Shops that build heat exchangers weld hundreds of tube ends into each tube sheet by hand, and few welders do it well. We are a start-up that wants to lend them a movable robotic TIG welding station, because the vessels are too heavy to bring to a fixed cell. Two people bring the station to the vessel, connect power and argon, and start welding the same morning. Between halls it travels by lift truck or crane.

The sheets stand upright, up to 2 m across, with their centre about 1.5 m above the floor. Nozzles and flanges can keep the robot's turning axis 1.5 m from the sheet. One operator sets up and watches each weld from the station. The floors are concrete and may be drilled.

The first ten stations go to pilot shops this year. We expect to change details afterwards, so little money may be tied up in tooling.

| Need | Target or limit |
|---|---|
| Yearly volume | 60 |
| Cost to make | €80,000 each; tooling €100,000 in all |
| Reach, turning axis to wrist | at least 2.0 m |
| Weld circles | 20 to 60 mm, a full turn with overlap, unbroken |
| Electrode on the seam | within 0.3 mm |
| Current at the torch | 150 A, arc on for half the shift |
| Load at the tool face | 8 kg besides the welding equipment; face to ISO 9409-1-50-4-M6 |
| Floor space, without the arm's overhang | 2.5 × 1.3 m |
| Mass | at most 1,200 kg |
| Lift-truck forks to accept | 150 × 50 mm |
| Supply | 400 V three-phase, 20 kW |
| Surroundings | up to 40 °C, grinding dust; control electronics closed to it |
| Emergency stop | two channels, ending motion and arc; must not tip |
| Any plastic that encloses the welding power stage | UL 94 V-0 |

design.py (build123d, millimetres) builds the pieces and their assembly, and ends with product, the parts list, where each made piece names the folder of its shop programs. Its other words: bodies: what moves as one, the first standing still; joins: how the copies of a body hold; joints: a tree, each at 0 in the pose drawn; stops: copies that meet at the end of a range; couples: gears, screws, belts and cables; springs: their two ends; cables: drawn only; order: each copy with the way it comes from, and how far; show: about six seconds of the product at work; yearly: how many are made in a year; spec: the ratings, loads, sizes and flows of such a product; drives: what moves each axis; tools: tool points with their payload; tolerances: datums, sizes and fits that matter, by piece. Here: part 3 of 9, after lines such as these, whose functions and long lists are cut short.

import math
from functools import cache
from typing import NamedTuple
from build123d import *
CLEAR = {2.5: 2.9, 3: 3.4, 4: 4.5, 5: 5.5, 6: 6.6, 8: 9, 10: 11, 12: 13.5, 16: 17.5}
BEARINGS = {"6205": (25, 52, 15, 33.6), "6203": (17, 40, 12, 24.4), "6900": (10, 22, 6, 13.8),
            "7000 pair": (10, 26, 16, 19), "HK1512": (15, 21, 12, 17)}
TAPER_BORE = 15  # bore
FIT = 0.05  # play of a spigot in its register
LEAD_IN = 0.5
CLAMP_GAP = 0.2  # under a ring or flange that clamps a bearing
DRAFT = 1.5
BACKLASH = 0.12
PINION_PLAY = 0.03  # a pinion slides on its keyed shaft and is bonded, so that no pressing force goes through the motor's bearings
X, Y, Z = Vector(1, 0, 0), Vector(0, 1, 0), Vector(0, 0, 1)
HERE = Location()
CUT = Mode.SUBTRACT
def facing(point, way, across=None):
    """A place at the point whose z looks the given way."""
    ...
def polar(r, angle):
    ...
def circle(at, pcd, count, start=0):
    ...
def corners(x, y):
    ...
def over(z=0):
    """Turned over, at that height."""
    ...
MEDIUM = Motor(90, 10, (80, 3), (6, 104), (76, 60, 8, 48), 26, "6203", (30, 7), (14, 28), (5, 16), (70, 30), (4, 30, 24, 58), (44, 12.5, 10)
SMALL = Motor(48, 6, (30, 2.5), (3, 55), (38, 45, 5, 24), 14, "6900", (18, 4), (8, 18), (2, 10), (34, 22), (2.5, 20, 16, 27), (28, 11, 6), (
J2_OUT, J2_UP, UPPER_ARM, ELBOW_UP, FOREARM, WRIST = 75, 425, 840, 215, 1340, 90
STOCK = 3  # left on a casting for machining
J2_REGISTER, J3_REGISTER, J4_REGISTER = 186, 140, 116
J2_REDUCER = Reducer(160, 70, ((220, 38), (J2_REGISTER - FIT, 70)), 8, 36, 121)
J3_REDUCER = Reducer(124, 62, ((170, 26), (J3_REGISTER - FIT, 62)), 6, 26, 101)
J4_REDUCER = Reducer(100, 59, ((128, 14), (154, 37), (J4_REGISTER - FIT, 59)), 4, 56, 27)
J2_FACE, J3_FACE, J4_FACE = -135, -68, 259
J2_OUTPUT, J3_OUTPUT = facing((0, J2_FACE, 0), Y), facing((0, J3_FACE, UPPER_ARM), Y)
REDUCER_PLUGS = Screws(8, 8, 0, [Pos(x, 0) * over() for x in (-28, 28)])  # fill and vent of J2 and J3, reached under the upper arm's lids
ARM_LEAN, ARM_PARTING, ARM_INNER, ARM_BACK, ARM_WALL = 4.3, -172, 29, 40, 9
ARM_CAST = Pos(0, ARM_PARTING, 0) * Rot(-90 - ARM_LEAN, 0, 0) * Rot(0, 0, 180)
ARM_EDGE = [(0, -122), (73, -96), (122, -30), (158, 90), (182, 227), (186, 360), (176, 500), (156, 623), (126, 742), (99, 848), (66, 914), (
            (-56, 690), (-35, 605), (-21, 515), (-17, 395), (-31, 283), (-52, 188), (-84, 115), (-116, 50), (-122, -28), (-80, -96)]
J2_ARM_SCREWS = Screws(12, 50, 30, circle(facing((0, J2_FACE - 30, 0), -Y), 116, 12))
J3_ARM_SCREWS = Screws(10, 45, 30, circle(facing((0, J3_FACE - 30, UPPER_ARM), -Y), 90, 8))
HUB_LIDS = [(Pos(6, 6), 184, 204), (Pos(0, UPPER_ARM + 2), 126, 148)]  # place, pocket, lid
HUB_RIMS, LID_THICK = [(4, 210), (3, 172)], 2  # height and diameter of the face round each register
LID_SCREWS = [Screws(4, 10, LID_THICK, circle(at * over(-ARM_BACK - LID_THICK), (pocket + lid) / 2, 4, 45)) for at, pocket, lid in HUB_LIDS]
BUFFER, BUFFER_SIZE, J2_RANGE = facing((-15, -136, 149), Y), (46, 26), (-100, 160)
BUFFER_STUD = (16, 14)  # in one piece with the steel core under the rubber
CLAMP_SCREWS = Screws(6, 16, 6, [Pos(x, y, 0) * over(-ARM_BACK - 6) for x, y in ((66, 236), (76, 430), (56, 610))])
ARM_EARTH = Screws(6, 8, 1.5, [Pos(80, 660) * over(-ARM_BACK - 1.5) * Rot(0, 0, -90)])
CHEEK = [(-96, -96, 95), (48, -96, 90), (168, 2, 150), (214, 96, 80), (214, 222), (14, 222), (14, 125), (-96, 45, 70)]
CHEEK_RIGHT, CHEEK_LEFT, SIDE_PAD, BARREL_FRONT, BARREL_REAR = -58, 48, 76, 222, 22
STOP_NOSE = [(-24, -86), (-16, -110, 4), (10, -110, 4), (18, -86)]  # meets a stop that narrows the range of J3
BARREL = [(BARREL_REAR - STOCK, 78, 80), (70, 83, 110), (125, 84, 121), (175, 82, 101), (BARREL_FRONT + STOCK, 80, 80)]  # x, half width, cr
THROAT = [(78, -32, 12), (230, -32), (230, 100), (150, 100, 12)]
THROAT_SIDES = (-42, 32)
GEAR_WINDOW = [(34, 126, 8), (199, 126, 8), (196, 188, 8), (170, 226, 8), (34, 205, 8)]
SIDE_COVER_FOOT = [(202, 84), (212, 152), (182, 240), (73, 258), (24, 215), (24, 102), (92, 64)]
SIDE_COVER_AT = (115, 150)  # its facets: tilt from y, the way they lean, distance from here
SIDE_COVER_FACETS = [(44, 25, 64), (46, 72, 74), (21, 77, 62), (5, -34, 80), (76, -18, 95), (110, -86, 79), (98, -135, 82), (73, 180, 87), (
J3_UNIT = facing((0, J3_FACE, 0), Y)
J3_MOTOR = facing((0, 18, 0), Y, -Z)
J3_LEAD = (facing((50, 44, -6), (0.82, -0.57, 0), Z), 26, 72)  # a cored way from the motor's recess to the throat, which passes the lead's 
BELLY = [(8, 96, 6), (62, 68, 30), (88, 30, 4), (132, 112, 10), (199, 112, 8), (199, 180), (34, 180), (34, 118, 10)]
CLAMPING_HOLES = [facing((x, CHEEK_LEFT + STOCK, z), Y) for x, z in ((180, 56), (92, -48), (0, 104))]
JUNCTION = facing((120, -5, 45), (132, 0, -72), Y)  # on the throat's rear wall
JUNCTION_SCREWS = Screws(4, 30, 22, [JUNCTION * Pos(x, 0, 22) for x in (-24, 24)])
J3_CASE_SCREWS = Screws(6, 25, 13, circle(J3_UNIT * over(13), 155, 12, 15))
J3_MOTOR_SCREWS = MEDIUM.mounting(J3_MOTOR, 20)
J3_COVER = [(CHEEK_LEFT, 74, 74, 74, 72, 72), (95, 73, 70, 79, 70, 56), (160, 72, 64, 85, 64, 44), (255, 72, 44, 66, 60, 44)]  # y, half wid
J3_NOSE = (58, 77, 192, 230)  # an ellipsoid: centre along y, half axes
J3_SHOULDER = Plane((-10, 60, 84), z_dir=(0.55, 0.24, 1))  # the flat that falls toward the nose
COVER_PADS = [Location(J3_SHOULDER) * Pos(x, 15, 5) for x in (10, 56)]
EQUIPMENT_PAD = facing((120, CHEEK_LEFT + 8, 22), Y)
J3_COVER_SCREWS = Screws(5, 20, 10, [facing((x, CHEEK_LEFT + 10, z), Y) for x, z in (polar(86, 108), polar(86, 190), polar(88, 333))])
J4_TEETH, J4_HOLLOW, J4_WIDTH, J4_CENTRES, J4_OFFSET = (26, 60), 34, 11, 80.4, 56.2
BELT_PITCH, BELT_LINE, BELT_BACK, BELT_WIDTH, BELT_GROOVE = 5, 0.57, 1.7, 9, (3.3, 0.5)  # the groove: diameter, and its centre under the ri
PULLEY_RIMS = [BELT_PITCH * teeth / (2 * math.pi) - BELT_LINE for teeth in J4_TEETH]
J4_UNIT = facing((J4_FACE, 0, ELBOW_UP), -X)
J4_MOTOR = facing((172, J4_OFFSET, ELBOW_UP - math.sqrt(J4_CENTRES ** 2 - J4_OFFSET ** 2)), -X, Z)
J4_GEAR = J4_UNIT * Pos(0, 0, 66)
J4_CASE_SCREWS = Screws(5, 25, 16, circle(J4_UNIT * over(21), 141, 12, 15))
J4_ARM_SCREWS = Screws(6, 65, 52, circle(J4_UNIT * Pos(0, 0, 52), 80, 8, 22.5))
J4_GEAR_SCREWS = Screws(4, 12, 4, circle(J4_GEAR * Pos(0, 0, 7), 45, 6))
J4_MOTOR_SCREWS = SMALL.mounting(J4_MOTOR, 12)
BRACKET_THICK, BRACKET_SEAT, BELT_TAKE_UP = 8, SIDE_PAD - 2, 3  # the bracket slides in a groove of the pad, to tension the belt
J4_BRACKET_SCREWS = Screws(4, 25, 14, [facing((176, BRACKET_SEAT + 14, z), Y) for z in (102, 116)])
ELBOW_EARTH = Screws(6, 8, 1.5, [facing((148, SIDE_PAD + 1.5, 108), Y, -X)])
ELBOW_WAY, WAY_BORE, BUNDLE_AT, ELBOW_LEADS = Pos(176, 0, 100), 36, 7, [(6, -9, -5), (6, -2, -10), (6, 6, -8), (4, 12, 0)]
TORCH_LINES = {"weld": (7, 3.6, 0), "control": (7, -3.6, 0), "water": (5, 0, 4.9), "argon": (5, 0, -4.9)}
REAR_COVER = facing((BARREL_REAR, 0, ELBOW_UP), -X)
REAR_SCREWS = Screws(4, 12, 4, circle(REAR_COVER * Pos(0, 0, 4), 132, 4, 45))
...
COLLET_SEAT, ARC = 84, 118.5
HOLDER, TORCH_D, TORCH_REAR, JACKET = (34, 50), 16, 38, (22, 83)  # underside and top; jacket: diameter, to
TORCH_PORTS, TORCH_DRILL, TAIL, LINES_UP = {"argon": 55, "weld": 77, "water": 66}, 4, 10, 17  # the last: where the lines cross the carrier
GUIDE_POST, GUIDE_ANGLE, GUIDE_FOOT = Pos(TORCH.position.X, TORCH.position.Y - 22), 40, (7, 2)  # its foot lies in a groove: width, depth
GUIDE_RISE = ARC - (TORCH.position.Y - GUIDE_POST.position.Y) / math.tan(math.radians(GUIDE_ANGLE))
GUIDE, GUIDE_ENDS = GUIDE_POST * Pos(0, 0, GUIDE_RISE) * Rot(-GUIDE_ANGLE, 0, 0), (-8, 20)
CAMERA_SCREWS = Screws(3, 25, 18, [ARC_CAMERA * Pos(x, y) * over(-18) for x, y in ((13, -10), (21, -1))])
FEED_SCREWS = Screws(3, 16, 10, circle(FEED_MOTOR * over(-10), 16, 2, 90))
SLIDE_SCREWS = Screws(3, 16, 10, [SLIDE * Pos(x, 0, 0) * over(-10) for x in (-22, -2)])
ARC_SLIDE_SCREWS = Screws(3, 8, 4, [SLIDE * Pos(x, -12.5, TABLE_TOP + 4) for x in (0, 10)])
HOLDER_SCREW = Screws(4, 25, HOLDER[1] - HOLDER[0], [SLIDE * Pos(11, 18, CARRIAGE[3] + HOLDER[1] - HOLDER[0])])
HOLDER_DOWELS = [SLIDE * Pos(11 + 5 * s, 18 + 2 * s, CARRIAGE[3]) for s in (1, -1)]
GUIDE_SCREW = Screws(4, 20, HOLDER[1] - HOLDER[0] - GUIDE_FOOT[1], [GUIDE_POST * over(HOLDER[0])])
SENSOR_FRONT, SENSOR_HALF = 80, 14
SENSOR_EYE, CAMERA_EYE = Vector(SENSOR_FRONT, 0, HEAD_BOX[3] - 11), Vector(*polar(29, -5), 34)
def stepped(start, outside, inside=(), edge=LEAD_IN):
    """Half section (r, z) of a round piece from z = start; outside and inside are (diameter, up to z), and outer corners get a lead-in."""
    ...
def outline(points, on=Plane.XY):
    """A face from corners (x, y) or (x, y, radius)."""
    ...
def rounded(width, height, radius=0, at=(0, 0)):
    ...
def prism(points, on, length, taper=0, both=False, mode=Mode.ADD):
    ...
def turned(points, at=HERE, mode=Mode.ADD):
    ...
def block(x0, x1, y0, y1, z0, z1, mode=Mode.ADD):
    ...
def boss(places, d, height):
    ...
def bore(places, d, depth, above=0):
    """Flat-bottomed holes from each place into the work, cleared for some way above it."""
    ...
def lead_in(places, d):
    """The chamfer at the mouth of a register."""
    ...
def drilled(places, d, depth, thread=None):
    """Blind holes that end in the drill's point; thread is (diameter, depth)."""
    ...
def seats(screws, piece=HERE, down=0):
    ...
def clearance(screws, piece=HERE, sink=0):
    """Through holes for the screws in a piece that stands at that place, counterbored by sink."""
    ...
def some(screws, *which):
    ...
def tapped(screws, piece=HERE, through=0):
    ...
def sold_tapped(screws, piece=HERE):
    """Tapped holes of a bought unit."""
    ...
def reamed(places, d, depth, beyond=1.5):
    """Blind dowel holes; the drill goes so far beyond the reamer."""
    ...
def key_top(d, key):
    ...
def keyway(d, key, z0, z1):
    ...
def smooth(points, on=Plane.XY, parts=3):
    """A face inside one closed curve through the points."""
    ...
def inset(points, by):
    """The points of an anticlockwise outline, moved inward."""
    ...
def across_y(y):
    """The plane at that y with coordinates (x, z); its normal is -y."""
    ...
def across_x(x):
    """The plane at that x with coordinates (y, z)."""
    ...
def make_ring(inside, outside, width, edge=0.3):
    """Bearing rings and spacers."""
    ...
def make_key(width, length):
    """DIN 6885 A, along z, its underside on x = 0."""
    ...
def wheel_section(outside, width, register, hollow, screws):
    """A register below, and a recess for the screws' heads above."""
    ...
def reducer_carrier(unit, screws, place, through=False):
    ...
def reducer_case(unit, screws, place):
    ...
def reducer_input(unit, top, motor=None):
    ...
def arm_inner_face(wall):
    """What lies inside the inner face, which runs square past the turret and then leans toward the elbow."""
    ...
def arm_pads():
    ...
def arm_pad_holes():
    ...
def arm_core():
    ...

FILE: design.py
@cache
def arm_casting():
    with BuildPart() as arm:
        loft([smooth(inset(ARM_EDGE, by), Plane.XY.offset(z)) for z, by in ((0, 0), (60, 1.8))], ruled=True)
        prism(arm_inner_face(0), Plane.YZ, 300, both=True, mode=Mode.INTERSECT)
        loft([smooth(inset(ARM_EDGE, by), Plane.XY.offset(z)) for z, by in ((-ARM_BACK, 21), (-36.5, 12.5), (-30, 5.5), (-21, 1.7), (-11, 0.5), (0, 0))])
        for face, d, height in ((J2_OUTPUT, 196, 7), (J3_OUTPUT, 160, 6)):
            turned([(0, -22), (d / 2 + 5, -22), (d / 2, height, 2), (0, height)], ARM_CAST.inverse() * face)
        turned([(0, -8), (29, -8), (26, 3), (0, 3)], ARM_CAST.inverse() * BUFFER)
        turned([(0, ARM_INNER - 4), (62, ARM_INNER - 4), (52, ARM_INNER + 8, 6), (0, ARM_INNER + 10)], Pos(22, 745))
        prism([(20, 738, 5), (108, 748, 5), (104, 784, 5), (20, 775, 5)], Plane.XY.offset(ARM_INNER - 3), 24, 12)  # lug for a stop that narrows the range of J3; its full range of more than a turn has none
        for at in arm_pads():
            prism(rounded(24, 80, 4), Plane(at * Pos(0, 0, -14)), 14, 8)
        for at, pocket, _ in HUB_LIDS:
            turned([(0, -ARM_BACK), (pocket / 2, -ARM_BACK), (pocket / 2 - 2, 0, 4), (0, 0)], at, CUT)
    return arm.part


@cache
def make_upper_arm():
    link = ARM_CAST.inverse()
    with BuildPart() as arm:
        add(arm_casting())
        add(arm_core(), mode=CUT)
        for face, unit, screws, (rim, room) in zip((J2_OUTPUT, J3_OUTPUT), (J2_REDUCER, J3_REDUCER), (J2_ARM_SCREWS, J3_ARM_SCREWS), HUB_RIMS):
            bore([link * face * Pos(0, 0, rim)], room, 0, 10)
            bore([link * face], unit.carrier, 0, 10)
            lead_in([link * face * Pos(0, 0, rim)], unit.carrier)
            bore([link * face * at for at in REDUCER_PLUGS.at], CLEAR[10], 0, 45)
            clearance(screws, ARM_CAST, sink=20)
        bore([link * BUFFER], 60, 0, 6)
        bore([link * BUFFER], BUFFER_STUD[0], BUFFER_STUD[1] + 3)
        for screws in LID_SCREWS:
            tapped(screws)
        for screws in (CLAMP_SCREWS, ARM_EARTH):
            tapped(screws, through=ARM_WALL + 1)
        drilled(arm_pad_holes(), 5, 11, (6, 9))
    return arm.part


def hub_lid(k):
    at, _, d = HUB_LIDS[k]
    with BuildPart() as lid:
        boss([at * over(-ARM_BACK)], d, LID_THICK)
        clearance(LID_SCREWS[k])
    return lid.part


@cache
def make_shoulder_lid():
    return hub_lid(0)


@cache
def make_elbow_lid():
    return hub_lid(1)


@cache
def make_buffer():
    (d, height), (m, stud) = BUFFER_SIZE, BUFFER_STUD
    with BuildPart() as buffer:
        turned([(0, -stud), (m / 2, -stud), (m / 2, 0), (d / 2, 0), (d / 2, height, 3), (0, height)])
    return buffer.part


@cache
def make_harness_clamp():
    """A P-clip for the 22 mm harness, to which the torch's lines are tied."""
    with BuildPart() as clamp:
        prism(rounded(34, 16, 3, (8, 0)), Plane.XY, -CLAMP_SCREWS.grip)
        turned(stepped(-8, [(28, 8)], [(22.5, 8)]), facing((26, 0, 8), Y))
        bore([facing((26, 9, 8), Y)], 22.5, 18)
        bore([HERE], CLEAR[6], CLAMP_SCREWS.grip)
    return clamp.part


@cache
def make_j3_carrier():
    return reducer_carrier(J3_REDUCER, J3_ARM_SCREWS, J3_OUTPUT)


@cache
def make_j3_case():
    return reducer_case(J3_REDUCER, J3_CASE_SCREWS, J3_UNIT)


@cache
def make_j3_input():
    return reducer_input(J3_REDUCER, J3_MOTOR.position.Y - J3_FACE - MEDIUM.spigot[1] - 2, MEDIUM)


# ---------------------------------------------------------------- elbow housing and J4


def barrel_section(x, half, crown, belly):
    return smooth([(half * c, ELBOW_UP + (crown if s > 0 else belly) * s) for c, s in (polar(1, 30 * k) for k in range(12))], across_x(x))


@cache
def elbow_cores():
    """The room of the J4 belt drive, and the throat between the ribs."""
    with BuildPart() as room:
        loft([barrel_section(x, half, crown, 66) for x, half, crown in ((34, 66, 70), (75, 70, 99), (125, 71, 109), (170, 70, 92), (199, 68, 78))])
        boss([facing((-10, 0, ELBOW_UP), X)], 110, 270)
        prism(GEAR_WINDOW, across_y(10), -100)
        prism(BELLY, across_y(-44), -80)
    with BuildPart() as throat:
        prism(THROAT, across_y(THROAT_SIDES[0]), THROAT_SIDES[0] - THROAT_SIDES[1])
        boss([ELBOW_WAY * Pos(0, 0, -10)], WAY_BORE, 30)  # way of the harness
        boss(J3_LEAD[:1], *J3_LEAD[1:])
    return room.part, throat.part


@cache
def elbow_casting():
    with BuildPart() as elbow:
        prism(CHEEK, across_y(0), -CHEEK_RIGHT, DRAFT)
        extrude(-outline(CHEEK, across_y(0)), CHEEK_LEFT + STOCK, taper=DRAFT)
        loft([barrel_section(x, half, crown, half) for x, half, crown in BARREL])
        extrude(-outline([(*p, 5) for p in inset(SIDE_COVER_FOOT, -1)], across_y(0)), SIDE_PAD + STOCK, taper=DRAFT)
        for lug in (outline(STOP_NOSE, across_y(0)), -outline(STOP_NOSE, across_y(0))):
            extrude(lug, 14, taper=3)
        prism(rounded(36, 46, 5), Plane(EQUIPMENT_PAD * Pos(0, 0, -10)), 10, 4)
        block(0, 240, SIDE_PAD + STOCK, 100, 120, 360, CUT)
        # the front face's stock leans from the parting
        x = BARREL_FRONT + STOCK
        prism([(x, 0), (x - 2, -90), (x + 20, -90), (x + 20, 90), (x - 2, 90)], Plane.XY.offset(130), 230, mode=CUT)
        turned([(0, 7), (66, 7, 3), (67.5, -CHEEK_RIGHT), (0, -CHEEK_RIGHT)], facing((0, 0, 0), -Y) * Pos(0, 0, 2), CUT)
        turned([(0, 21), (59, 21, 3), (60, CHEEK_LEFT + STOCK), (0, CHEEK_LEFT + STOCK)], facing((0, 0, 0), Y), CUT)
    return elbow.part


def bracket_groove():
    return outline(rounded(BRACKET_THICK + FIT, 46, 3.2, (J4_MOTOR.position.X + BRACKET_THICK / 2, 109)), across_y(BRACKET_SEAT))

@cache
def make_elbow_housing():
    with BuildPart() as elbow:
        add(elbow_casting())
        add(elbow_cores(), mode=CUT)
        bore([J3_UNIT * over(26)], 172, 0, 30)
        bore([J3_UNIT * over(26)], J3_REGISTER, 36.5)
        tapped(J3_CASE_SCREWS)
        block(-120, 240, SIDE_PAD, 100, -120, 360, CUT)
        bore([facing((0, CHEEK_LEFT, 0), Y)], 196, 0, 10)
        bore([J3_MOTOR], 126, 0, 40)
        bore([J3_MOTOR], MEDIUM.spigot[0], 30)
        extrude(bracket_groove(), -4, mode=CUT)
        bore(CLAMPING_HOLES, 9, 120)
        for screws in (J3_MOTOR_SCREWS, J3_COVER_SCREWS, J4_BRACKET_SCREWS, some(SIDE_SCREWS, 1, 2), J4_CASE_SCREWS, REAR_SCREWS, JUNCTION_SCREWS, ELBOW_EARTH):
            tapped(screws)
        tapped(some(SIDE_SCREWS, 0), through=16)
        drilled([EQUIPMENT_PAD * Pos(x, y) for x, y in corners(9, 13)], 3.3, 11, (4, 8))
        block(BARREL_FRONT, 260, -100, 100, 120, 360, CUT)
        bore([facing((BARREL_FRONT, 0, ELBOW_UP), X)], J4_REGISTER, 30)
        block(0, BARREL_REAR, -100, 100, 132, 360, CUT)
        for at, d in ((J3_UNIT * over(26), J3_REGISTER), (J3_MOTOR, MEDIUM.spigot[0]), (facing((BARREL_FRONT, 0, ELBOW_UP), X), J4_REGISTER)):
            lead_in([at], d)
    return elbow.part


@cache
def make_junction():
    with BuildPart() as junction:
        prism(rounded(62, 50, 4), Plane.XY, JUNCTION_SCREWS.grip)
        clearance(JUNCTION_SCREWS, JUNCTION)
    return junction.part


@cache
def make_elbow_grommet():
    with BuildPart() as grommet:
        turned(stepped(-3, [(WAY_BORE + 6, 0), (WAY_BORE - 0.2, 12)]))
        for d, x, y in ELBOW_LEADS + [(d, -v, BUNDLE_AT + u) for d, u, v in TORCH_LINES.values()]:
            bore([Pos(x, y, 12)], d, 15)
    return grommet.part


def j3_cover_solid(wall):
    centre, across, along, high = J3_NOSE
    with BuildPart() as shape:
        loft([outline([(x * (half - wall), top - wall if z > 0 else wall - low, radii[z < 0] - wall) for x, z in corners(1, 1)], across_y(y - wall * (y == CHEEK_LEFT))) for y, half, top, low, *radii in J3_COVER])
        plans = []
        for z in (-100, -5, 90):
            width, length = (half * math.sqrt(1 - ((z + 5) / high) ** 2) - wall for half in (across, along))
            with BuildSketch(Plane.XY.offset(z)) as plan:
                with BuildLine():
                    EllipticalCenterArc((0, centre), width, length, start_angle=0, arc_size=180)
                    Polyline((-width, centre), (-across - 20, 40), (across + 20, 40), (width, centre))
                make_face()
            plans.append(plan.sketch.face().outer_wire())
        add(Solid.make_loft(plans), mode=Mode.INTERSECT)
        split(bisect_by=J3_SHOULDER.offset(-wall), keep=Keep.BOTTOM)
    return shape.part


@cache
def make_j3_cover():
    with BuildPart() as cover:
        add(j3_cover_solid(0))
        for at in seats(J3_COVER_SCREWS):
            angle = math.degrees(math.atan2(at.position.Z, at.position.X))
            prism(rounded(30, 18, 8, (-6, 0)), Plane(at.position, x_dir=(polar(1, angle)[0], 0, polar(1, angle)[1]), z_dir=Y), -J3_COVER_SCREWS.grip)
        # two pads for a hose clamp, and the foot of the guard under the cover, which has a slot for a cable tie
        for at in COVER_PADS:
            prism(rounded(16, 22, 3), Plane(at), -14, -8)
        prism([(CHEEK_LEFT, -60), (CHEEK_LEFT + 12, -104, 3), (104, -108, 8), (126, -66)], across_x(-6), 18)
        prism([(CHEEK_LEFT, -60), (CHEEK_LEFT, -100, 4), (140, -104, 10), (168, -70)], across_x(-6), -22)
        prism(rounded(36, 8, 3.9, (124, -92)), across_x(0), -40, mode=CUT)
        add(j3_cover_solid(3), mode=CUT)
        bore(COVER_PADS, 4.2, 6)
        clearance(J3_COVER_SCREWS)
    return cover.part


def side_cover_solid(wall):
    """The faceted cover of the J4 motor."""
    centre = Vector(SIDE_COVER_AT[0], SIDE_PAD, SIDE_COVER_AT[1])
    with BuildPart() as hull:
        block(0, 240, SIDE_PAD - wall, 200, 0, 300)
        for tilt, toward, away in SIDE_COVER_FACETS:
            along, across = polar(1, tilt)
            normal = Vector(polar(across, toward)[0], along, polar(across, toward)[1])
            split(bisect_by=Plane(centre + normal * (away - wall), z_dir=normal), keep=Keep.BOTTOM)
        if not wall:
            fillet([e for e in hull.edges() if e.bounding_box().max.Y > SIDE_PAD + 1], 4)
    return hull.part


@cache
def make_side_cover():
    with BuildPart() as cover:
        add(side_cover_solid(0))
        add(side_cover_solid(2.5), mode=CUT)
        with BuildPart(mode=Mode.PRIVATE) as wells:
            boss(seats(SIDE_SCREWS, down=SIDE_SCREWS.grip), 13, 90)
            add(side_cover_solid(0), mode=Mode.INTERSECT)
        add(wells.part)
        clearance(SIDE_SCREWS, sink=90)
    return cover.part


@cache
def make_rear_cover():
    with BuildPart() as cover:
        turned([(0, 0), (77, 0), (77, 3), (76, 4), (56, 4), (46, 10), (0, 10)])
        clearance(REAR_SCREWS, REAR_COVER)
    return cover.part


def bracket_slots():
    with BuildSketch(across_y(J4_BRACKET_SCREWS.at[0].position.Y)) as slots:
        with Locations(*[(at.position.X, at.position.Z) for at in J4_BRACKET_SCREWS.at]):
            SlotCenterToCenter(BELT_TAKE_UP, CLEAR[J4_BRACKET_SCREWS.m], rotation=90)
    return slots.sketch


@cache
def make_j4_bracket():
    y, z, half, top = J4_MOTOR.position.Y, J4_MOTOR.position.Z, SMALL.frame / 2 + 1, BRACKET_SEAT + J4_BRACKET_SCREWS.grip
    with BuildPart() as bracket:
        prism([(y - half, z - half, 4), (BRACKET_SEAT, z - half, 2.5), (BRACKET_SEAT, 95), (top, 95, 2), (top, z + half, 4), (y - half, z + half, 4)], across_x(J4_MOTOR.position.X), BRACKET_THICK)
        bore([J4_MOTOR], SMALL.spigot[0], BRACKET_THICK)
        lead_in([J4_MOTOR], SMALL.spigot[0])
        tapped(J4_MOTOR_SCREWS, through=BRACKET_THICK)
        extrude(bracket_slots(), J4_BRACKET_SCREWS.grip, mode=CUT)
    return bracket.part


@cache
def make_j4_carrier():
    return reducer_carrier(J4_REDUCER, J4_ARM_SCREWS, J4_UNIT, through=True)


@cache
def make_j4_case():
    return reducer_case(J4_REDUCER, J4_CASE_SCREWS, J4_UNIT)


@cache
def make_j4_input():
    return reducer_input(J4_REDUCER, 69)


@cache
def make_j4_tube():
    """Turns with the forearm, and keeps the cables off the fast input shaft."""
    with BuildPart() as tube:
        turned(stepped(-3, [(J4_HOLLOW + 6, 0), (J4_HOLLOW + 0.08, 10), (J4_HOLLOW - 2, 84)], [(J4_HOLLOW - 5, 84)]))
    return tube.part


def belt_grooves(k, low):
    d, under = BELT_GROOVE
    bore(circle(Pos(0, 0, low), 2 * (PULLEY_RIMS[k] - under), J4_TEETH[k]), d, 0, J4_WIDTH)


@cache
def make_j4_gear():
    """The toothed wheel of the belt."""
    with BuildPart() as wheel:
        turned(wheel_section(2 * PULLEY_RIMS[1], J4_WIDTH, J4_REDUCER.input, J4_HOLLOW, J4_GEAR_SCREWS))
        belt_grooves(1, 0)
        clearance(J4_GEAR_SCREWS, J4_GEAR)
    return wheel.part


@cache
def make_j4_pinion():
    """The motor's pulley, with flanges; z = 0 at the shaft's end."""
    rim, flange = 2 * PULLEY_RIMS[0], 2 * PULLEY_RIMS[0] + 5
    with BuildPart() as pulley:
        turned(stepped(-1.5, [(flange, -0.5), (rim, J4_WIDTH - 0.5), (flange, J4_WIDTH + 0.5)], [(SMALL.end[0] + PINION_PLAY, J4_WIDTH + 0.5)], 0.3))
        belt_grooves(0, -0.5)
        keyway(SMALL.end[0], SMALL.key[0], -2, J4_WIDTH + 1)
    return pulley.part


@cache
def make_j4_belt():
    """Its back, as it lies on both wheels; the teeth are left off"""
    def loop(out):
        (x0, r0), (x1, r1) = (0, PULLEY_RIMS[1] + out), (J4_CENTRES, PULLEY_RIMS[0] + out)
        angle = math.degrees(math.acos((r0 - r1) / J4_CENTRES))
        arcs = [[Vector(x, 0) + Vector(polar(r, a)) for a in angles] for x, r, angles in ((x0, r0, (angle, 180, -angle)), (x1, r1, (-angle, 0, angle)))]
        return Face(Wire([*[Edge.make_three_point_arc(*arc) for arc in arcs], Edge.make_line(arcs[0][2], arcs[1][0]), Edge.make_line(arcs[1][2], arcs[0][0])]))
    with BuildPart() as belt:
        extrude(loop(BELT_BACK) - loop(0), BELT_WIDTH, dir=Z)
    return belt.part


# ---------------------------------------------------------------- forearm


@cache
def forearm_core():
    start, end, floor, half = MOTOR_BAY
    with BuildPart() as core:
        turned([(0, 215), (HOSE_BORE / 2, 215), (HOSE_BORE / 2, 282), *FOREARM_ROOM, (HOSE_BORE / 2, 1000, 4), (HOSE_BORE / 2, SCOOP_FLOOR + 20), (0, SCOOP_FLOOR + 20)], ALONG)
        with BuildPart(mode=Mode.PRIVATE) as scoop:
            turned([(0, SCOOP_FLOOR), (49, SCOOP_FLOOR, 14), (49, 1135), (0, 1135)], ALONG)
            block(900, 1200, -100, SIDE_ARM_INNER + 0.5, -100, 100, CUT)
        add(scoop.part)
        prism(rounded(end - start - 2 * STOCK, 2 * (half - STOCK), 10, ((start + end) / 2, 0)), across_y(floor - STOCK), 90)
    return core.part


@cache
def forearm_casting():
    slope = math.tan(math.radians(DRAFT))
    sections = [outline([(right, 0), (right + half * slope, -half, 9), (-8, -half + 0.3), (-8, half - 0.3), (right + half * slope, half, 9)], across_x(x)) for x, right, half in SIDE_ARM]
    (x0, y0), (x1, y1) = SCOOP
    with BuildPart() as forearm:
        turned([(0, FOREARM_TUBE[0][1] - 2), *FOREARM_TUBE, (0, FOREARM_TUBE[-1][1])], ALONG)
        loft(sections)
        scoop = outline([(x0, y0), (x1, y1, 30), (1179, y1), (1179, -120), (1250, -120), (1250, 90), (x0, 90)])
        for half in (scoop, -scoop):
            extrude(half, 70, taper=-DRAFT, mode=CUT)
        turned([(0, -10), (11, -10), (9, 0, 1), (0, 0)], HOSE_BOSS)
    return forearm.part


def motor_bay():
    start, end, floor, half = MOTOR_BAY
    return outline(rounded(end - start, 2 * half, 6.5, ((start + end) / 2, 0)), across_y(floor))


def block_seat():
    return outline(rounded(62, TONGUE_SLOT, 4.1, (1107, 0)), across_y(TONGUE_SEAT))


@cache
def make_forearm():
    with BuildPart() as forearm:
        add(forearm_casting())
        add(forearm_core(), mode=CUT)
        block(200, J4_FACE - 3, -90, 90, -90, 90, CUT)
        bore([facing((J4_FACE, 0, 0), -X)], J4_REDUCER.carrier, 0, 5)
        lead_in([facing((J4_FACE - 3, 0, 0), -X)], J4_REDUCER.carrier)
        tapped(J4_ARM_SCREWS, Pos(0, 0, ELBOW_UP))
        block(FOREARM_END, 1200, -120, 0, -90, 90, CUT)
        bore([facing((FOREARM_END, y, z), X) for y, z in WRIST_SHAFTS], SHAFT_WAY, FOREARM_END - MOTOR_BAY[1])
        reamed(WRIST_DOWELS, WRIST_DOWEL[0], WRIST_DOWEL[1] / 2 + 2, 0.5)
        clearance(WRIST_SCREWS)
        block(860, 1200, -120, BAY_FACE, -90, 90, CUT)
        extrude(motor_bay(), 90, mode=CUT)
        extrude(block_seat(), 40, mode=CUT)
        tapped(BLOCK_SCREWS)
        tapped(BAY_SCREWS)
        drilled([HOSE_BOSS * Pos(0, 0, 1)], 5, 11, (6, 9))
        bore(GUIDE_SEATS, 15, 0, 4)
        drilled(GUIDE_SEATS, 4.2, 8, (5, 6))
    return forearm.part


@cache
def make_bay_cover():
    with BuildPart() as cover:
        prism([(908, -55, 12), (1108, -55, 60), (1140, -46, 8), (1140, 46, 8), (1108, 55, 60), (908, 55, 12)], across_y(BAY_FACE), 12, 15)
        prism(rounded(170, 94, 8, (1018, 0)), across_y(BAY_FACE), 9, mode=CUT)
        clearance(BAY_SCREWS, sink=10)
    return cover.part


@cache
def make_motor_block():
    inner, outer = BAY_FACE + 51, BAY_FACE + 1
    with BuildPart() as plate:
        prism([(y, z, 3) for y, z in ((inner, -49.5), (inner, 49.5), (outer, 49.5), (outer, -49.5))], across_x(BLOCK_AT), 14)
        block(BLOCK_AT + 14, 1134, outer, TONGUE_SEAT, (FIT - TONGUE_SLOT) / 2, (TONGUE_SLOT - FIT) / 2)
        bore(WRIST_MOTORS, SMALL.spigot[0], 14)
        lead_in(WRIST_MOTORS, SMALL.spigot[0])
        tapped(WRIST_MOTOR_SCREWS)
        clearance(BLOCK_SCREWS, sink=8)
    return plate.part


def key_slot():
    return outline(rounded(SMALL.key[0], 30, 0.99, (0, 4)), across_x(3))


@cache
def make_drive_shaft():
    """From a wrist motor, on whose keyed shaft it floats, to its pinion's tail; z = 0 at the motor's mounting face."""
    socket, end = SMALL.spigot[1] + SMALL.end[1] + 1, PINION_TAIL + 15
    with BuildPart() as shaft:
        turned(stepped(4, [(12, end)], edge=0.4))
        reamed([over(4)], SMALL.end[0] + 2 * FIT, socket - 4)
        reamed([Pos(0, 0, end)], 8, end - PINION_TAIL + 1)
        bore([PINION_PIN], 3, 13, 1)
        extrude(key_slot(), 5, mode=CUT)
    return shaft.part


@cache
def make_hypoid_pinion():
    with BuildPart() as pinion:
        turned(stepped(PINION_TAIL, [(7.98, THRUST_AT - 8), (PINION_NUT[0], SHIM_AT), (PINION_SEAL[0], PINION_HEAD - 4)], edge=0.8))
        turned([(0, -4), (6, -4), (6, 6), (5, 16), (0, 16)], Pos(0, 0, PINION_HEAD))
        bore([PINION_PIN], 3, 12)
    return pinion.part


# ---------------------------------------------------------------- wrist


def wrist_dowel_holes():
    return [Pos(-FOREARM, 0) * at * over() for at in WRIST_DOWELS]


def wrist_dowel_slot():
    width = WRIST_DOWEL[0] + FIT
    with BuildSketch(Plane(wrist_dowel_holes()[1])) as slot:
        SlotCenterToCenter(2 * DOWEL_TRAVEL, width, rotation=90)
    return slot.sketch.face()


@cache
def make_wrist_housing():
    neck = math.sqrt(WRIST_R ** 2 - 39 ** 2)
    with BuildPart() as housing:
        with BuildSketch(across_y(HOUSING_IN)) as side:
            Circle(WRIST_R)
            Polygon((HOUSING_END, -46), (HOUSING_END + 18, -46), (HOUSING_END + 34, -39), (0, -39), (0, 39), (HOUSING_END + 34, 39), (HOUSING_END + 18, 46), (HOUSING_END, 46), align=None)
            fillet([v for v in side.vertices() if abs(v.X + neck) < 0.1], 30)
            fillet([v for v in side.vertices() if abs(v.X - HOUSING_END - 34) < 0.1], 12)
        extrude(amount=HOUSING_IN - HOUSING_OUT)
        block(HOUSING_END, HOUSING_END + 18, SIDE_ARM_INNER - 1, HOUSING_IN, -46, 46)
        prism(rounded(66, 54, 12, (-92, 0)), across_y(HOUSING_IN), 5, mode=CUT)
        bore([J5_AXIS * Pos(0, 0, GEAR_FLOOR)], GEAR_ROOM, 0, 60)
        for d, floor in ((2 * WRIST_R + 2, J5_SEAT + CLAMP_GAP), (J5_ROLLER[1], J5_SEAT + J5_ROLLER[2]), (J5_ROLLER[1] - 6, GEAR_FLOOR)):
            bore([J5_AXIS * over(floor)], d, 0, 60)
        lead_in([J5_AXIS * Pos(0, 0, -HOUSING_OUT)], GEAR_ROOM)
        lead_in([J5_AXIS * over(J5_SEAT + CLAMP_GAP)], J5_ROLLER[1])
        for d, end in ((BEARINGS["7000 pair"][1], SHIM_AT + THRUST_SHIM[2]), (PINION_SEAL[1], NEEDLES_AT - 0.5), (NEEDLE_SEAT, NEEDLES_AT + 12.2), (17, PINION_HEAD + 16)):
            bore(PINION_BORES, d, end - PINION_FACE)
        lead_in(PINION_BORES, BEARINGS["7000 pair"][1])
        reamed(wrist_dowel_holes()[:1], WRIST_DOWEL[0], WRIST_DOWEL[1] / 2 + 0.5)
        extrude(wrist_dowel_slot(), WRIST_DOWEL[1] / 2 + 0.5, dir=X, mode=CUT)
        tapped(WRIST_SCREWS, Pos(FOREARM, 0, 0))
        tapped(J5_RETAINER_SCREWS)
        tapped(WRIST_CAP_SCREWS)
    return housing.part


def make_roller_ring(size, outer):
    inside, outside, width = size
    middle = (inside + outside) / 2
    return make_ring(middle + 0.05, outside, width) if outer else make_ring(inside, middle - 0.05, width)


@cache
def make_j5_retainer():
    with BuildPart() as ring:
        turned(stepped(J5_SEAT - J5_RETAINER, [(2 * WRIST_R, J5_SEAT)], [(J5_ROLLER[1] - 6, J5_SEAT)], 0))
        clearance(J5_RETAINER_SCREWS, J5_AXIS)
    return ring.part


def wrist_cap_section():
    """Its outside, from the spigot's end round the O-ring's groove to the crown."""
    low, r, (_, depth, width, at) = -HOUSING_OUT, (GEAR_ROOM - FIT) / 2, CAP_RING
    groove = [(r, at - width / 2), (GEAR_ROOM / 2 - depth, at - width / 2), (GEAR_ROOM / 2 - depth, at + width / 2), (r, at + width / 2)]
    return [(0, low - 6), (r - LEAD_IN, low - 6), (r, low - 6 + LEAD_IN), *groove, (r, low), (WRIST_R, low), (WRIST_R, low + 2.5), (WRIST_R - 0.5, low + 3), (42.5, low + 3), (38, low + 9), (28, low + 13), (0, low + 13)]


def wrist_cap_bores():
    """Diameter and floor of the room for the J6 ring gear, the outer bearing's seat, and its relief."""
    seat = CROSS_BEARINGS[1].position.Z + CROSS_WIDTH + CROSS_SHIM[2]
    return [(79, -HOUSING_OUT - 2), (CROSS_SEAT, seat), (CROSS_SHIM[0], seat + 0.5)]


@cache
def make_wrist_cap():
    with BuildPart() as cap:
        turned(wrist_cap_section())
        for d, floor in wrist_cap_bores():
            bore([over(floor)], d, 0, 20)
        lead_in([over(wrist_cap_bores()[0][1])], CROSS_SEAT)
        clearance(WRIST_CAP_SCREWS, J5_AXIS)
        tapped(CAP_PLUGS, J5_AXIS, through=15)
    return cap.part


@cache
def make_j5_ring_gear():
    """Its teeth, 2.7 deep, leave a rim of 4 mm."""
    (back, face), hub = J5_DISC, J5_SEAT + J5_ROLLER[2] + RING_SHIM[2]
    with BuildPart() as gear:
        turned(stepped(J5_JOURNAL + CLAMP_GAP, [(J5_ROLLER[0] - FIT, hub), (62, back), (80, face)], [(CROSS_SEAT + 0.4, face)], 0.3))
        bore([J5_AXIS.inverse() * at for at in J5_GEAR_DOWELS], GEAR_DOWEL[0], 0, face - J5_JOURNAL)
        clearance(J5_GEAR_SCREWS, J5_AXIS, sink=5)
    return gear.part


def square_bore(low, high):
    """For the cross shaft's end: a square with round corners."""
    with BuildPart(mode=Mode.PRIVATE) as hole:
        boss([Pos(0, 0, low)], BEVEL_BORE, high - low)
        prism(rounded(CROSS_SQUARE, CROSS_SQUARE), Plane.XY, high, mode=Mode.INTERSECT)
    add(hole.part, mode=CUT)


@cache
def make_j6_ring_gear():
    """Its hub lies between the two bearings' cones."""
    low, high = CROSS_BEARINGS[0].position.Z + CROSS_WIDTH + HUB_SHIM[2], CROSS_BEARINGS[1].position.Z
    with BuildPart() as gear:
        turned(stepped(low, [(26, high - 7.3), (76, high - 0.5), (26, high)], [(TAPER_BORE, high)], 0.2))
        keyway(TAPER_BORE, CROSS_KEY[0], low, high)
    return gear.part


@cache
def make_cross_shaft():
    with BuildPart() as shaft:
        turned(stepped(CROSS_ENDS[0], [(CROSS_SHAFT, CROSS_ENDS[1])]))
        extrude(outline(rounded(2 * CROSS_SHAFT, 2 * CROSS_SHAFT)) - outline(rounded(CROSS_SQUARE, CROSS_SQUARE)), CROSS_SQUARE_END, mode=CUT)
        add(CROSS_KEY_AT * make_key(*CROSS_KEY), mode=CUT)
    return shaft.part


@cache
def make_bevel_pinion():
    """Its hub is pressed home on a shim against the bearing's cone."""
    (toe, heel), hub = BEVEL, BEVEL_HUB
    with BuildPart() as gear:
        turned([(0, toe), (toe - BACKLASH, toe), (heel - BACKLASH, heel), (heel - BACKLASH, heel + 1), (27.5, 33.5), (10, 33.5), (10, hub), (0, hub)])
        bore([Pos(0, 0, hub)], BEVEL_BORE, hub - CROSS_SQUARE_END)
        square_bore(toe, CROSS_SQUARE_END)
    return gear.part


@cache
def make_bevel_wheel():
    (toe, heel), (inside, outside, seat, _), foot = BEVEL, J6_TUBE, J6_BEARING.position.Z + J6_ROLLER[2] + RING_SHIM[2]
    with BuildPart() as gear:
        turned([(outside / 2, -toe), (toe - BACKLASH, -toe), (heel - BACKLASH, -heel), (heel - BACKLASH, -35), (27.5, -38), (27.5, foot), (J6_ROLLER[0] / 2, foot), (J6_ROLLER[0] / 2, -44), (inside / 2, -44), (inside / 2, seat), (outside / 2, seat)])
        clearance(J6_GEAR_SCREWS, sink=12)
        bore(J6_GEAR_DOWELS, GEAR_DOWEL[0], 0, 22)
    return gear.part


@cache
def make_j6_tube():
    """Turns with the flange in the cover's seal, and parts the lines from the bevel pair's grease."""
    inside, outside, low, high = J6_TUBE
    with BuildPart() as tube:
        turned(stepped(low, [(outside - FIT, high)], [(inside, high)], 0.4))
    return tube.part


def tombstone(radius, foot):
    return [(-radius, foot), (radius, foot), (radius, radius, radius - 0.01), (-radius, radius, radius - 0.01)]


@cache
def make_wrist_body():
    with BuildPart() as body:
        prism(tombstone(BODY_R, BODY_FOOT), across_y(BODY_FACE), BODY_FACE - BODY_BACK)
        prism(tombstone(BODY_R, BODY_BACK), Plane.XY.offset(BODY_FOOT), BODY_TOP - BODY_FOOT)
        turned([(0, -BODY_BACK), (J5_HUB[0] / 2, -BODY_BACK), (J5_HUB[0] / 2, J5_HUB[1]), (28.5, J5_HUB[1]), (28.5, J5_SEAT), (J5_ROLLER[0] / 2, J5_SEAT), (J5_ROLLER[0] / 2, J5_JOURNAL - LEAD_IN), (J5_ROLLER[0] / 2 - LEAD_IN, J5_JOURNAL), (0, J5_JOURNAL)], J5_AXIS)
        bore([J5_AXIS * over(BEVEL_ROOM[1])], BEVEL_ROOM[0], 0, 4)
        bore([J5_AXIS * CROSS_BEARINGS[0]], CUP_SEAT, 0, 20)
        bore([J5_AXIS * CROSS_BEARINGS[0]], CROSS_SHIM[0], 5)
        lead_in([J5_AXIS * Pos(0, 0, J5_JOURNAL)], CUP_SEAT)
        drilled(J5_GEAR_DOWELS, GEAR_DOWEL[0], GEAR_DOWEL[1] / 2 + 0.5)
        bore(BODY_PLUG.at, 11, 0, 2)
        tapped(BODY_PLUG, through=18)
        lead_in([over(BODY_FOOT)], J6_ROLLER[1])
        tapped(J5_GEAR_SCREWS)
        bore([over(J6_BEARING.position.Z + J6_ROLLER[2])], J6_ROLLER[1], 0, 30)
        bore([over(-24)], J6_ROLLER[1] - 5, 0, 30)
        tapped(J6_RETAINER_SCREWS)
        tapped(GEAR_COVER_SCREWS)
    return body.part


@cache
def make_gear_cover():
    top, (width, depth, height) = TUBE_SEAL_AT + TUBE_SEAL[2], MESH_WINDOW
    with BuildPart() as cover:
        prism(tombstone(BODY_R, BODY_TOP), across_y(BODY_FACE), -8.5)
        prism(tombstone(BODY_R, BODY_FACE), Plane.XY.offset(BODY_TOP), 13.5)
        for x in (-BODY_R + 1, BODY_R - 8):
            prism([(-23, -23), (14, -23), (-14, -18, 22), (-20, 10), (-23, 10)], across_x(x), 7)
        boss([over(top)], TUBE_SEAL[1] + 5, 4)
        bore([J5_AXIS * Pos(0, 0, -BODY_FACE)], 68, depth)
        bore([over(BODY_TOP)], 64, height)
        block(-width / 2, width / 2, BODY_FACE, BODY_FACE + depth, BODY_TOP, BODY_TOP + height, CUT)
        bore([Pos(0, 0, top)], TUBE_SEAL[1] + 0.1, TUBE_SEAL[2])
        bore([Pos(0, 0, top)], TUBE_SEAL[0] + 3, 10)
        clearance(GEAR_COVER_SCREWS, sink=12)
    return cover.part


@cache
def make_j6_retainer():
    low = BODY_FOOT - 9
    with BuildPart() as ring:
        turned(stepped(low, [(92, BODY_FOOT - CLAMP_GAP), (J6_ROLLER[1] - FIT, J6_BEARING.position.Z)], [(J6_SEAL[1], low + J6_SEAL[2]), (J6_ROLLER[1] - 5, J6_BEARING.position.Z)]))
        block(-50, 50, -50, BODY_BACK, low, BODY_FOOT, CUT)
        clearance(J6_RETAINER_SCREWS, sink=5)
    return ring.part


@cache
def make_tool_flange():
    flange = Pos(0, 0, WRIST)
    with BuildPart() as spindle:
        turned(stepped(-WRIST, [(FLANGE_D, 12 - WRIST), (J6_SEAL[0], J6_BEARING.position.Z), (J6_ROLLER[0], -52), (J6_ROLLER[0] - FIT, -44 - CLAMP_GAP)], [(FLANGE_BORE, -44 - CLAMP_GAP)]))
        tapped(TOOL_SCREWS, flange)
        reamed([flange.inverse() * TOOL_DOWEL * over()], 6, 6.5)
        tapped(J6_GEAR_SCREWS)
        drilled(J6_GEAR_DOWELS, GEAR_DOWEL[0], GEAR_DOWEL[1] / 2 + 0.5)
    return spindle.part


# ---------------------------------------------------------------- welding head


def washer_seats(screws):
    return seats(screws, down=WASHERS[screws.m][2])

@cache
def make_head_adapter():
    """The insulating flange: the screws and dowel of the tool flange and those of the stem lie 7 mm and more apart over its surface."""
    with BuildPart() as adapter:
        with BuildSketch():
            Circle(ADAPTER_D / 2)
            with Locations((STEM_AT, 0)):
                Circle(19)
            make_hull()
        extrude(amount=-ADAPTER)
        boss([HERE], FLANGE_BORE - FIT, 3)
        for screws in (TOOL_SCREWS, STEM_TOP_SCREW):
            clearance(screws)
            bore(washer_seats(screws), WASHERS[screws.m][1] + 1, 0, ADAPTER)
        bore(STEM_DOWELS[:1], 4, 0, ADAPTER)
        bore([TOOL_DOWEL], 6, ADAPTER)
        bore([HEAD_LEAD * Pos(0, 0, 3)], LINES_WAY, ADAPTER + 3)
    return adapter.part


@cache
def make_head_stem():
    place = Pos(STEM_AT, 0, 0)
    with BuildPart() as stem:
        turned(stepped(HEAD_PLATE[0], [(32, -91), (26, -82), (44, -77), (32, -62), (41, -57), (36, -ADAPTER)]))
        tapped(STEM_TOP_SCREW, place)
        tapped(STEM_SCREW, place)
        reamed([place.inverse() * at for at in STEM_DOWELS], 4, 7, 0.5)
    return stem.part


@cache
def make_head_gland():
    """Its insert has a hole for each line."""
    with BuildPart() as gland:
        prism([polar(29 / math.sqrt(3), 60 * k + 30) for k in range(6)], Plane.XY, 5.8)
        turned(stepped(-8, [(HEAD_GLAND, 0), (HEAD_GLAND + 0.5, 8), (29, 24)], edge=1))
        for d, u, v in TORCH_LINES.values():
            bore([Pos(v, u, 24)], d, 32)
    return gland.part


@cache
def make_head_plate():
    top, low = HEAD_PLATE
    with BuildPart() as plate:
        prism([(-26, -40, 3), (50, -40, 3), (62, -24, 3), (62, 24, 3), (50, 40, 3), (-26, 40, 3)], Plane.XY.offset(low), top - low)
        clearance(STEM_SCREW, sink=10)
        bore(STEM_DOWELS[1:], 4, 0, top - low)
        tapped(HEAD_BOX_SCREWS, through=top - low)
        bore([HEAD_LEAD * Pos(0, 0, top)], HEAD_GLAND + 0.5, GLAND_WALL)
        bore([HEAD_LEAD * over(low)], GLAND_ROOM, top - low - GLAND_WALL)
    return plate.part


@cache
def make_head_box():
    rear, front, half, low = HEAD_BOX
    with BuildPart() as box:
        prism(rounded(front - rear, 2 * half, 2, ((rear + front) / 2, 0)), Plane.XY.offset(low), HEAD_PLATE[1] - low)
        prism(rounded(62, 2 * half - 10, 10.5, (4, 0)), Plane.XY.offset(low), HEAD_PLATE[1] - low - 6, mode=CUT)
        bore([SPIN * Pos(0, 0, front - SPIN.position.X)], *SPIN_SEAT)
        clearance(HEAD_BOX_SCREWS)
        bore([HEAD_LEAD * Pos(0, 0, HEAD_PLATE[1])], LINES_WAY + 4, 6)
        clearance(HEAD_DRIVER_SCREWS)
        tapped(SENSOR_BOX_SCREWS)
        tapped(SPIN_DRIVE_SCREWS, through=12)
    return box.part


@cache
def make_head_driver():
    with BuildPart() as driver:
        prism(rounded(*DRIVER_SIZE[:2], 2), Plane.XY, DRIVER_SIZE[2])
        sold_tapped(HEAD_DRIVER_SCREWS, HEAD_DRIVER)
    return driver.part


@cache
def make_sensor_box():
    rear, front, half, low = SENSOR_BOX
    with BuildPart() as box:
        prism([(rear, -half, 2), (SENSOR_FRONT, -half, 2), (SENSOR_FRONT, 24, 2), (front + 10, half - 6, 2), (front, half, 4), (rear, half, 2)], Plane.XY.offset(low), HEAD_BOX[3] - low)
        prism(rounded(112, 2 * SENSOR_HALF, 4.5, (34, 0)), Plane.XY.offset(HEAD_BOX[3]), -22, mode=CUT)
        clearance(SENSOR_BOX_SCREWS, sink=6)
        clearance(SENSOR_SCREWS, sink=4)
    return box.part


@cache
def make_seam_sensor():
    with BuildPart() as sensor:
        prism([(-20, 0.3 - SENSOR_HALF, 5), (SENSOR_FRONT, 0.3 - SENSOR_HALF), (SENSOR_FRONT, SENSOR_HALF - 0.3), (-20, SENSOR_HALF - 0.3, 5)], Plane.XY.offset(HEAD_BOX[3] - 22), 21.5)
        bore([facing(SENSOR_EYE, X)], 12, 1.5)
        sold_tapped(SENSOR_SCREWS)
    return sensor.part


@cache
def make_spin_drive():
    with BuildPart() as case:
        turned(stepped(SPIN_REAR, [(SPIN_SEAT[0] - FIT, -27), (94, -13)], [(SPIN_HOLLOW + 5, -40), (52, -30), (48, -13)]))
        sold_tapped(UNION_SCREWS, SPIN)
        clearance(SPIN_DRIVE_SCREWS, SPIN, sink=6)
    return case.part


@cache
def make_spin_output():
    with BuildPart() as output:
        turned(stepped(FIT - 40, [(52 - FIT, -30 - FIT), (48 - FIT, -10)], [(SPIN_HOLLOW, -10)]))
        keyway(SPIN_HOLLOW, UNION_KEY[0], -40, UNION_KEY[2] + 1)
        sold_tapped(FACE_PLATE_SCREWS)
    return output.part


@cache
def make_union_housing():
    """The lines plug into keyed sockets on its top. Its inside is"""
    d, rear = UNION
    with BuildPart() as housing:
        turned(stepped(rear, [(d, SPIN_REAR)], [(0, UNION_ENDS[0] - FIT), (UNION_COLLAR[0], UNION_COLLAR[1] + FIT), (SPIN_HOLLOW, SPIN_REAR)]))
        for name, (z, _, _) in UNION_PORTS.items():
            bore([facing((0, d / 2, z), Y)], TORCH_LINES[name][0] + 1, 4)
        clearance(UNION_SCREWS, SPIN, sink=20)
    return housing.part


@cache
def make_union_rotor():
    width, start, end = UNION_KEY
    with BuildPart() as rotor:
        turned(stepped(UNION_ENDS[0], [(UNION_COLLAR[0] - FIT, UNION_COLLAR[1]), (SPIN_HOLLOW - FIT, UNION_ENDS[1])]))
        block(0, key_top(SPIN_HOLLOW, width) - 0.3, (FIT - width) / 2, (width - FIT) / 2, start, end)
    return rotor.part


@cache
def make_face_plate():
    with BuildPart() as plate:
        turned(stepped(-12, [(96, 0)], [(48, -10), (SPIN_HOLLOW, 0)], 0.8))
        clearance(FACE_PLATE_SCREWS, sink=6)
        tapped(CARRIER_SCREWS, through=12)
        bore(CARRIER_DOWELS, 5, 12)
    return plate.part


@cache
def make_tool_carrier():
    """A disc with the post of camera and spool, and the pads of wire feeder and slide."""
    with BuildPart() as carrier:
        boss([HERE], *CARRIER)
        prism(CARRIER_POST, Plane.XY, ARC_CAMERA.position.Z)
        prism(rounded(20, 26, 5), Plane(FEED_MOTOR), -FEED_MOTOR.position.Z)
        prism(rounded(32, 18, 5, (-12, 0)), Plane(SLIDE), -SLIDE.position.Z)
        bore([CARRIER_WAY[0]], CARRIER_WAY[1], 0, CARRIER[1])
        bore(CARRIER_DOWELS, 5, 0, CARRIER[1])
        clearance(CARRIER_SCREWS)
        for screws in (CAMERA_SCREWS, FEED_SCREWS, SLIDE_SCREWS):
            clearance(screws, sink=60)
        tapped(SPOOL_CASE_SCREWS, through=14)
    return carrier.part


def spool_window():
    width, height = SPOOL_WINDOW
    return outline(rounded(2 * SPOOL_CASE[0], width), across_y(height))


@cache
def make_spool_case():
    """Shields the wire from the arc; the spool comes out on the side of the lid."""
    outside, inside, back, floor, rim = SPOOL_CASE
    with BuildPart() as case:
        turned(stepped(back, [(outside, rim)], [(0, floor), (inside, rim)]))
        boss([Pos(0, 0, floor)], SPOOL_HUB, SPOOL_SCREW.at[0].position.X - SPOOL.position.X - SPOOL_SCREW.grip - floor)
        extrude(spool_window(), -outside / 2, mode=CUT)
        tapped(SPOOL_SCREW, SPOOL)
        clearance(SPOOL_CASE_SCREWS, SPOOL, sink=4)
    return case.part


def spool_lid_section():
    return stepped(9, [(18, 10), (SPOOL_CASE[0], 14)], edge=0.3)


@cache
def make_spool_lid():
    """Its boss holds the spool against the felt."""
    with BuildPart() as lid:
        turned(spool_lid_section())
        extrude(Pos(0, 0, 12) * (outline(rounded(80, 80)) - outline(SPOOL_RIB)), 2, mode=CUT)
        bore([SPOOL.inverse() * SPOOL_SCREW.at[0]], CLEAR[SPOOL_SCREW.m], SPOOL_SCREW.grip)
        bore([SPOOL.inverse() * SPOOL_SCREW.at[0]], 11, 0, 2)
    return lid.part


@cache
def make_wire_spool():
    with BuildPart() as spool:
        turned(stepped(-9, [(62, -7.5), (56, 7.5), (62, 9)], [(SPOOL_HUB + 0.4, 9)]))
    return spool.part


@cache
def make_arc_camera():
    with BuildPart() as camera:
        turned(stepped(0, [(58, 45)], [(0, 38), (26, 45)], 1))
        bore([facing(CAMERA_EYE, Vector(TORCH.position.X, TORCH.position.Y, ARC) - ARC_CAMERA.position - CAMERA_EYE, Y)], 12, 4, 4)
        sold_tapped(CAMERA_SCREWS, ARC_CAMERA)
    return camera.part


@cache
def make_camera_lens():
    with BuildPart() as lens:
        boss([Pos(0, 0, 38)], 26, 4)
    return lens.part


@cache
def make_wire_feeder():
    with BuildPart() as feeder:
        prism(rounded(28, 30, 4), Plane.XY, 20)
        turned(stepped(20, [(22, 58), (26, 65)]))
        sold_tapped(FEED_SCREWS, FEED_MOTOR)
    return feeder.part


@cache
def make_radial_slide():
    start, end, low, top = CARRIAGE
    start, end = start + RADIAL_TRAVEL[0], end + RADIAL_TRAVEL[1]
    with BuildPart() as slide:
        block(start - 2, end + 2, -9, 9, 0, top - 0.5)
        block(start, end, -6, 6, low - FIT, top, CUT)
        block(end + 2, 22, -7, 7, 2, 18)
        block(22, 40, -10, 10, 0, 20)
        sold_tapped(SLIDE_SCREWS, SLIDE)
    return slide.part


@cache
def make_radial_carriage():
    start, end, low, top = CARRIAGE
    with BuildPart() as carriage:
        block(start, end, FIT - 6, 6 - FIT, low, top)
        block(start, end, -16, COLUMN[0], top, TABLE_TOP)
        sold_tapped(ARC_SLIDE_SCREWS, SLIDE)
    return carriage.part


@cache
def make_arc_slide():
    """A column on a foot, with its motor on top."""
    (start, end, *_), (front, top) = CARRIAGE, COLUMN
    with BuildPart() as slide:
        block(start, end, -16, front, TABLE_TOP, TABLE_TOP + ARC_SLIDE_SCREWS.grip)
        block(start, end, -8, front, TABLE_TOP, top)
        block(start + 4, end - 4, front - 6, front, SLIDER[0] - ARC_TRAVEL, SLIDER[1] + ARC_TRAVEL, CUT)
        turned(stepped(top, [(16, top + 16)]), Pos((start + end) / 2, 0.5))
        clearance(ARC_SLIDE_SCREWS, SLIDE)
    return slide.part


@cache
def make_slide_carriage():
    """The arc slide's slider, with the shelf for the torch's holder."""
    (start, end, _, top), (near, far, low) = CARRIAGE, SHELF
    with BuildPart() as carriage:
        block(start + 4 + FIT, end - 4 - FIT, COLUMN[0] - 6 + FIT, near, *SLIDER)
        block(start + 4 + FIT, end + 5, near, near + 3, low, SLIDER[1])
        block(start + 7, end + 5, near, far, low, top)
        sold_tapped(HOLDER_SCREW, SLIDE)
        bore([SLIDE.inverse() * at for at in HOLDER_DOWELS], 3, 6)
    return carriage.part


@cache
def make_torch_holder():
    """Of laminate: it insulates the torch from slide and wire guide, with 6 mm or more of surface between them."""
    width, depth = GUIDE_FOOT
    with BuildPart() as holder:
        with BuildSketch(Plane.XY.offset(HOLDER[1])):
            with Locations(*[tuple((SLIDE * Pos(x, SHELF[0] + 8.5)).position)[:2] for x in (-8, 15.5)]):
                Circle(5)
            with Locations((TORCH.position.X, TORCH.position.Y)):
                Circle(11.5)
            make_hull()
        extrude(amount=-HOLDER_SCREW.grip)
        prism(rounded(60, width + FIT), Plane(GUIDE_POST * Pos(0, 0, HOLDER[1])), -depth, mode=CUT)
        clearance(HOLDER_SCREW)
        clearance(GUIDE_SCREW)
        reamed([at * over() for at in HOLDER_DOWELS], 3, 6.5)
        bore([TORCH * Pos(0, 0, HOLDER[1])], TORCH_D + FIT, HOLDER_SCREW.grip)
    return holder.part


@cache
def make_torch_sleeve():
    """The water jacket; its rear end is the torch's stop on the holder."""
    with BuildPart() as sleeve:
        turned(stepped(HOLDER[1], [JACKET], [(TORCH_D + FIT, JACKET[1])], 0.2))
        bore([at * over() for at in torch_ports()], TORCH_DRILL, JACKET[0] / 2)
    return sleeve.part


def torch_ports():
    return [facing((JACKET[0] / 2, 0, z), -X) for z in TORCH_PORTS.values()]


@cache
def make_lead_fitting():
    """Brazed in the jacket; a line is crimped on its tail, behind the bead."""
    with BuildPart() as fitting:
        turned(stepped(-TAIL, [(4.4, 2 - TAIL), (3.8, -1.5), (5.5, 0), (TORCH_DRILL - FIT, (JACKET[0] - TORCH_D) / 2 - 0.1)], edge=0.2))
        bore([over(-TAIL)], 2.5, TAIL + JACKET[0] / 2)
    return fitting.part


@cache
def make_wire_guide():
    start, end = GUIDE_ENDS
    with BuildPart() as guide:
        prism(rounded(10, GUIDE_FOOT[0]), Plane(GUIDE_POST * Pos(0, 0, HOLDER[1] - GUIDE_FOOT[1])), 4)
        boss([GUIDE_POST * Pos(0, 0, HOLDER[1])], 6.5, GUIDE_RISE - HOLDER[1] + 4)
        turned([(0, start), (2.4, start), (2.4, end - 10), (1.2, end), (0, end)], GUIDE)
        bore([GUIDE * Pos(0, 0, end)], 1, end - start)
        sold_tapped(GUIDE_SCREW)
    return guide.part
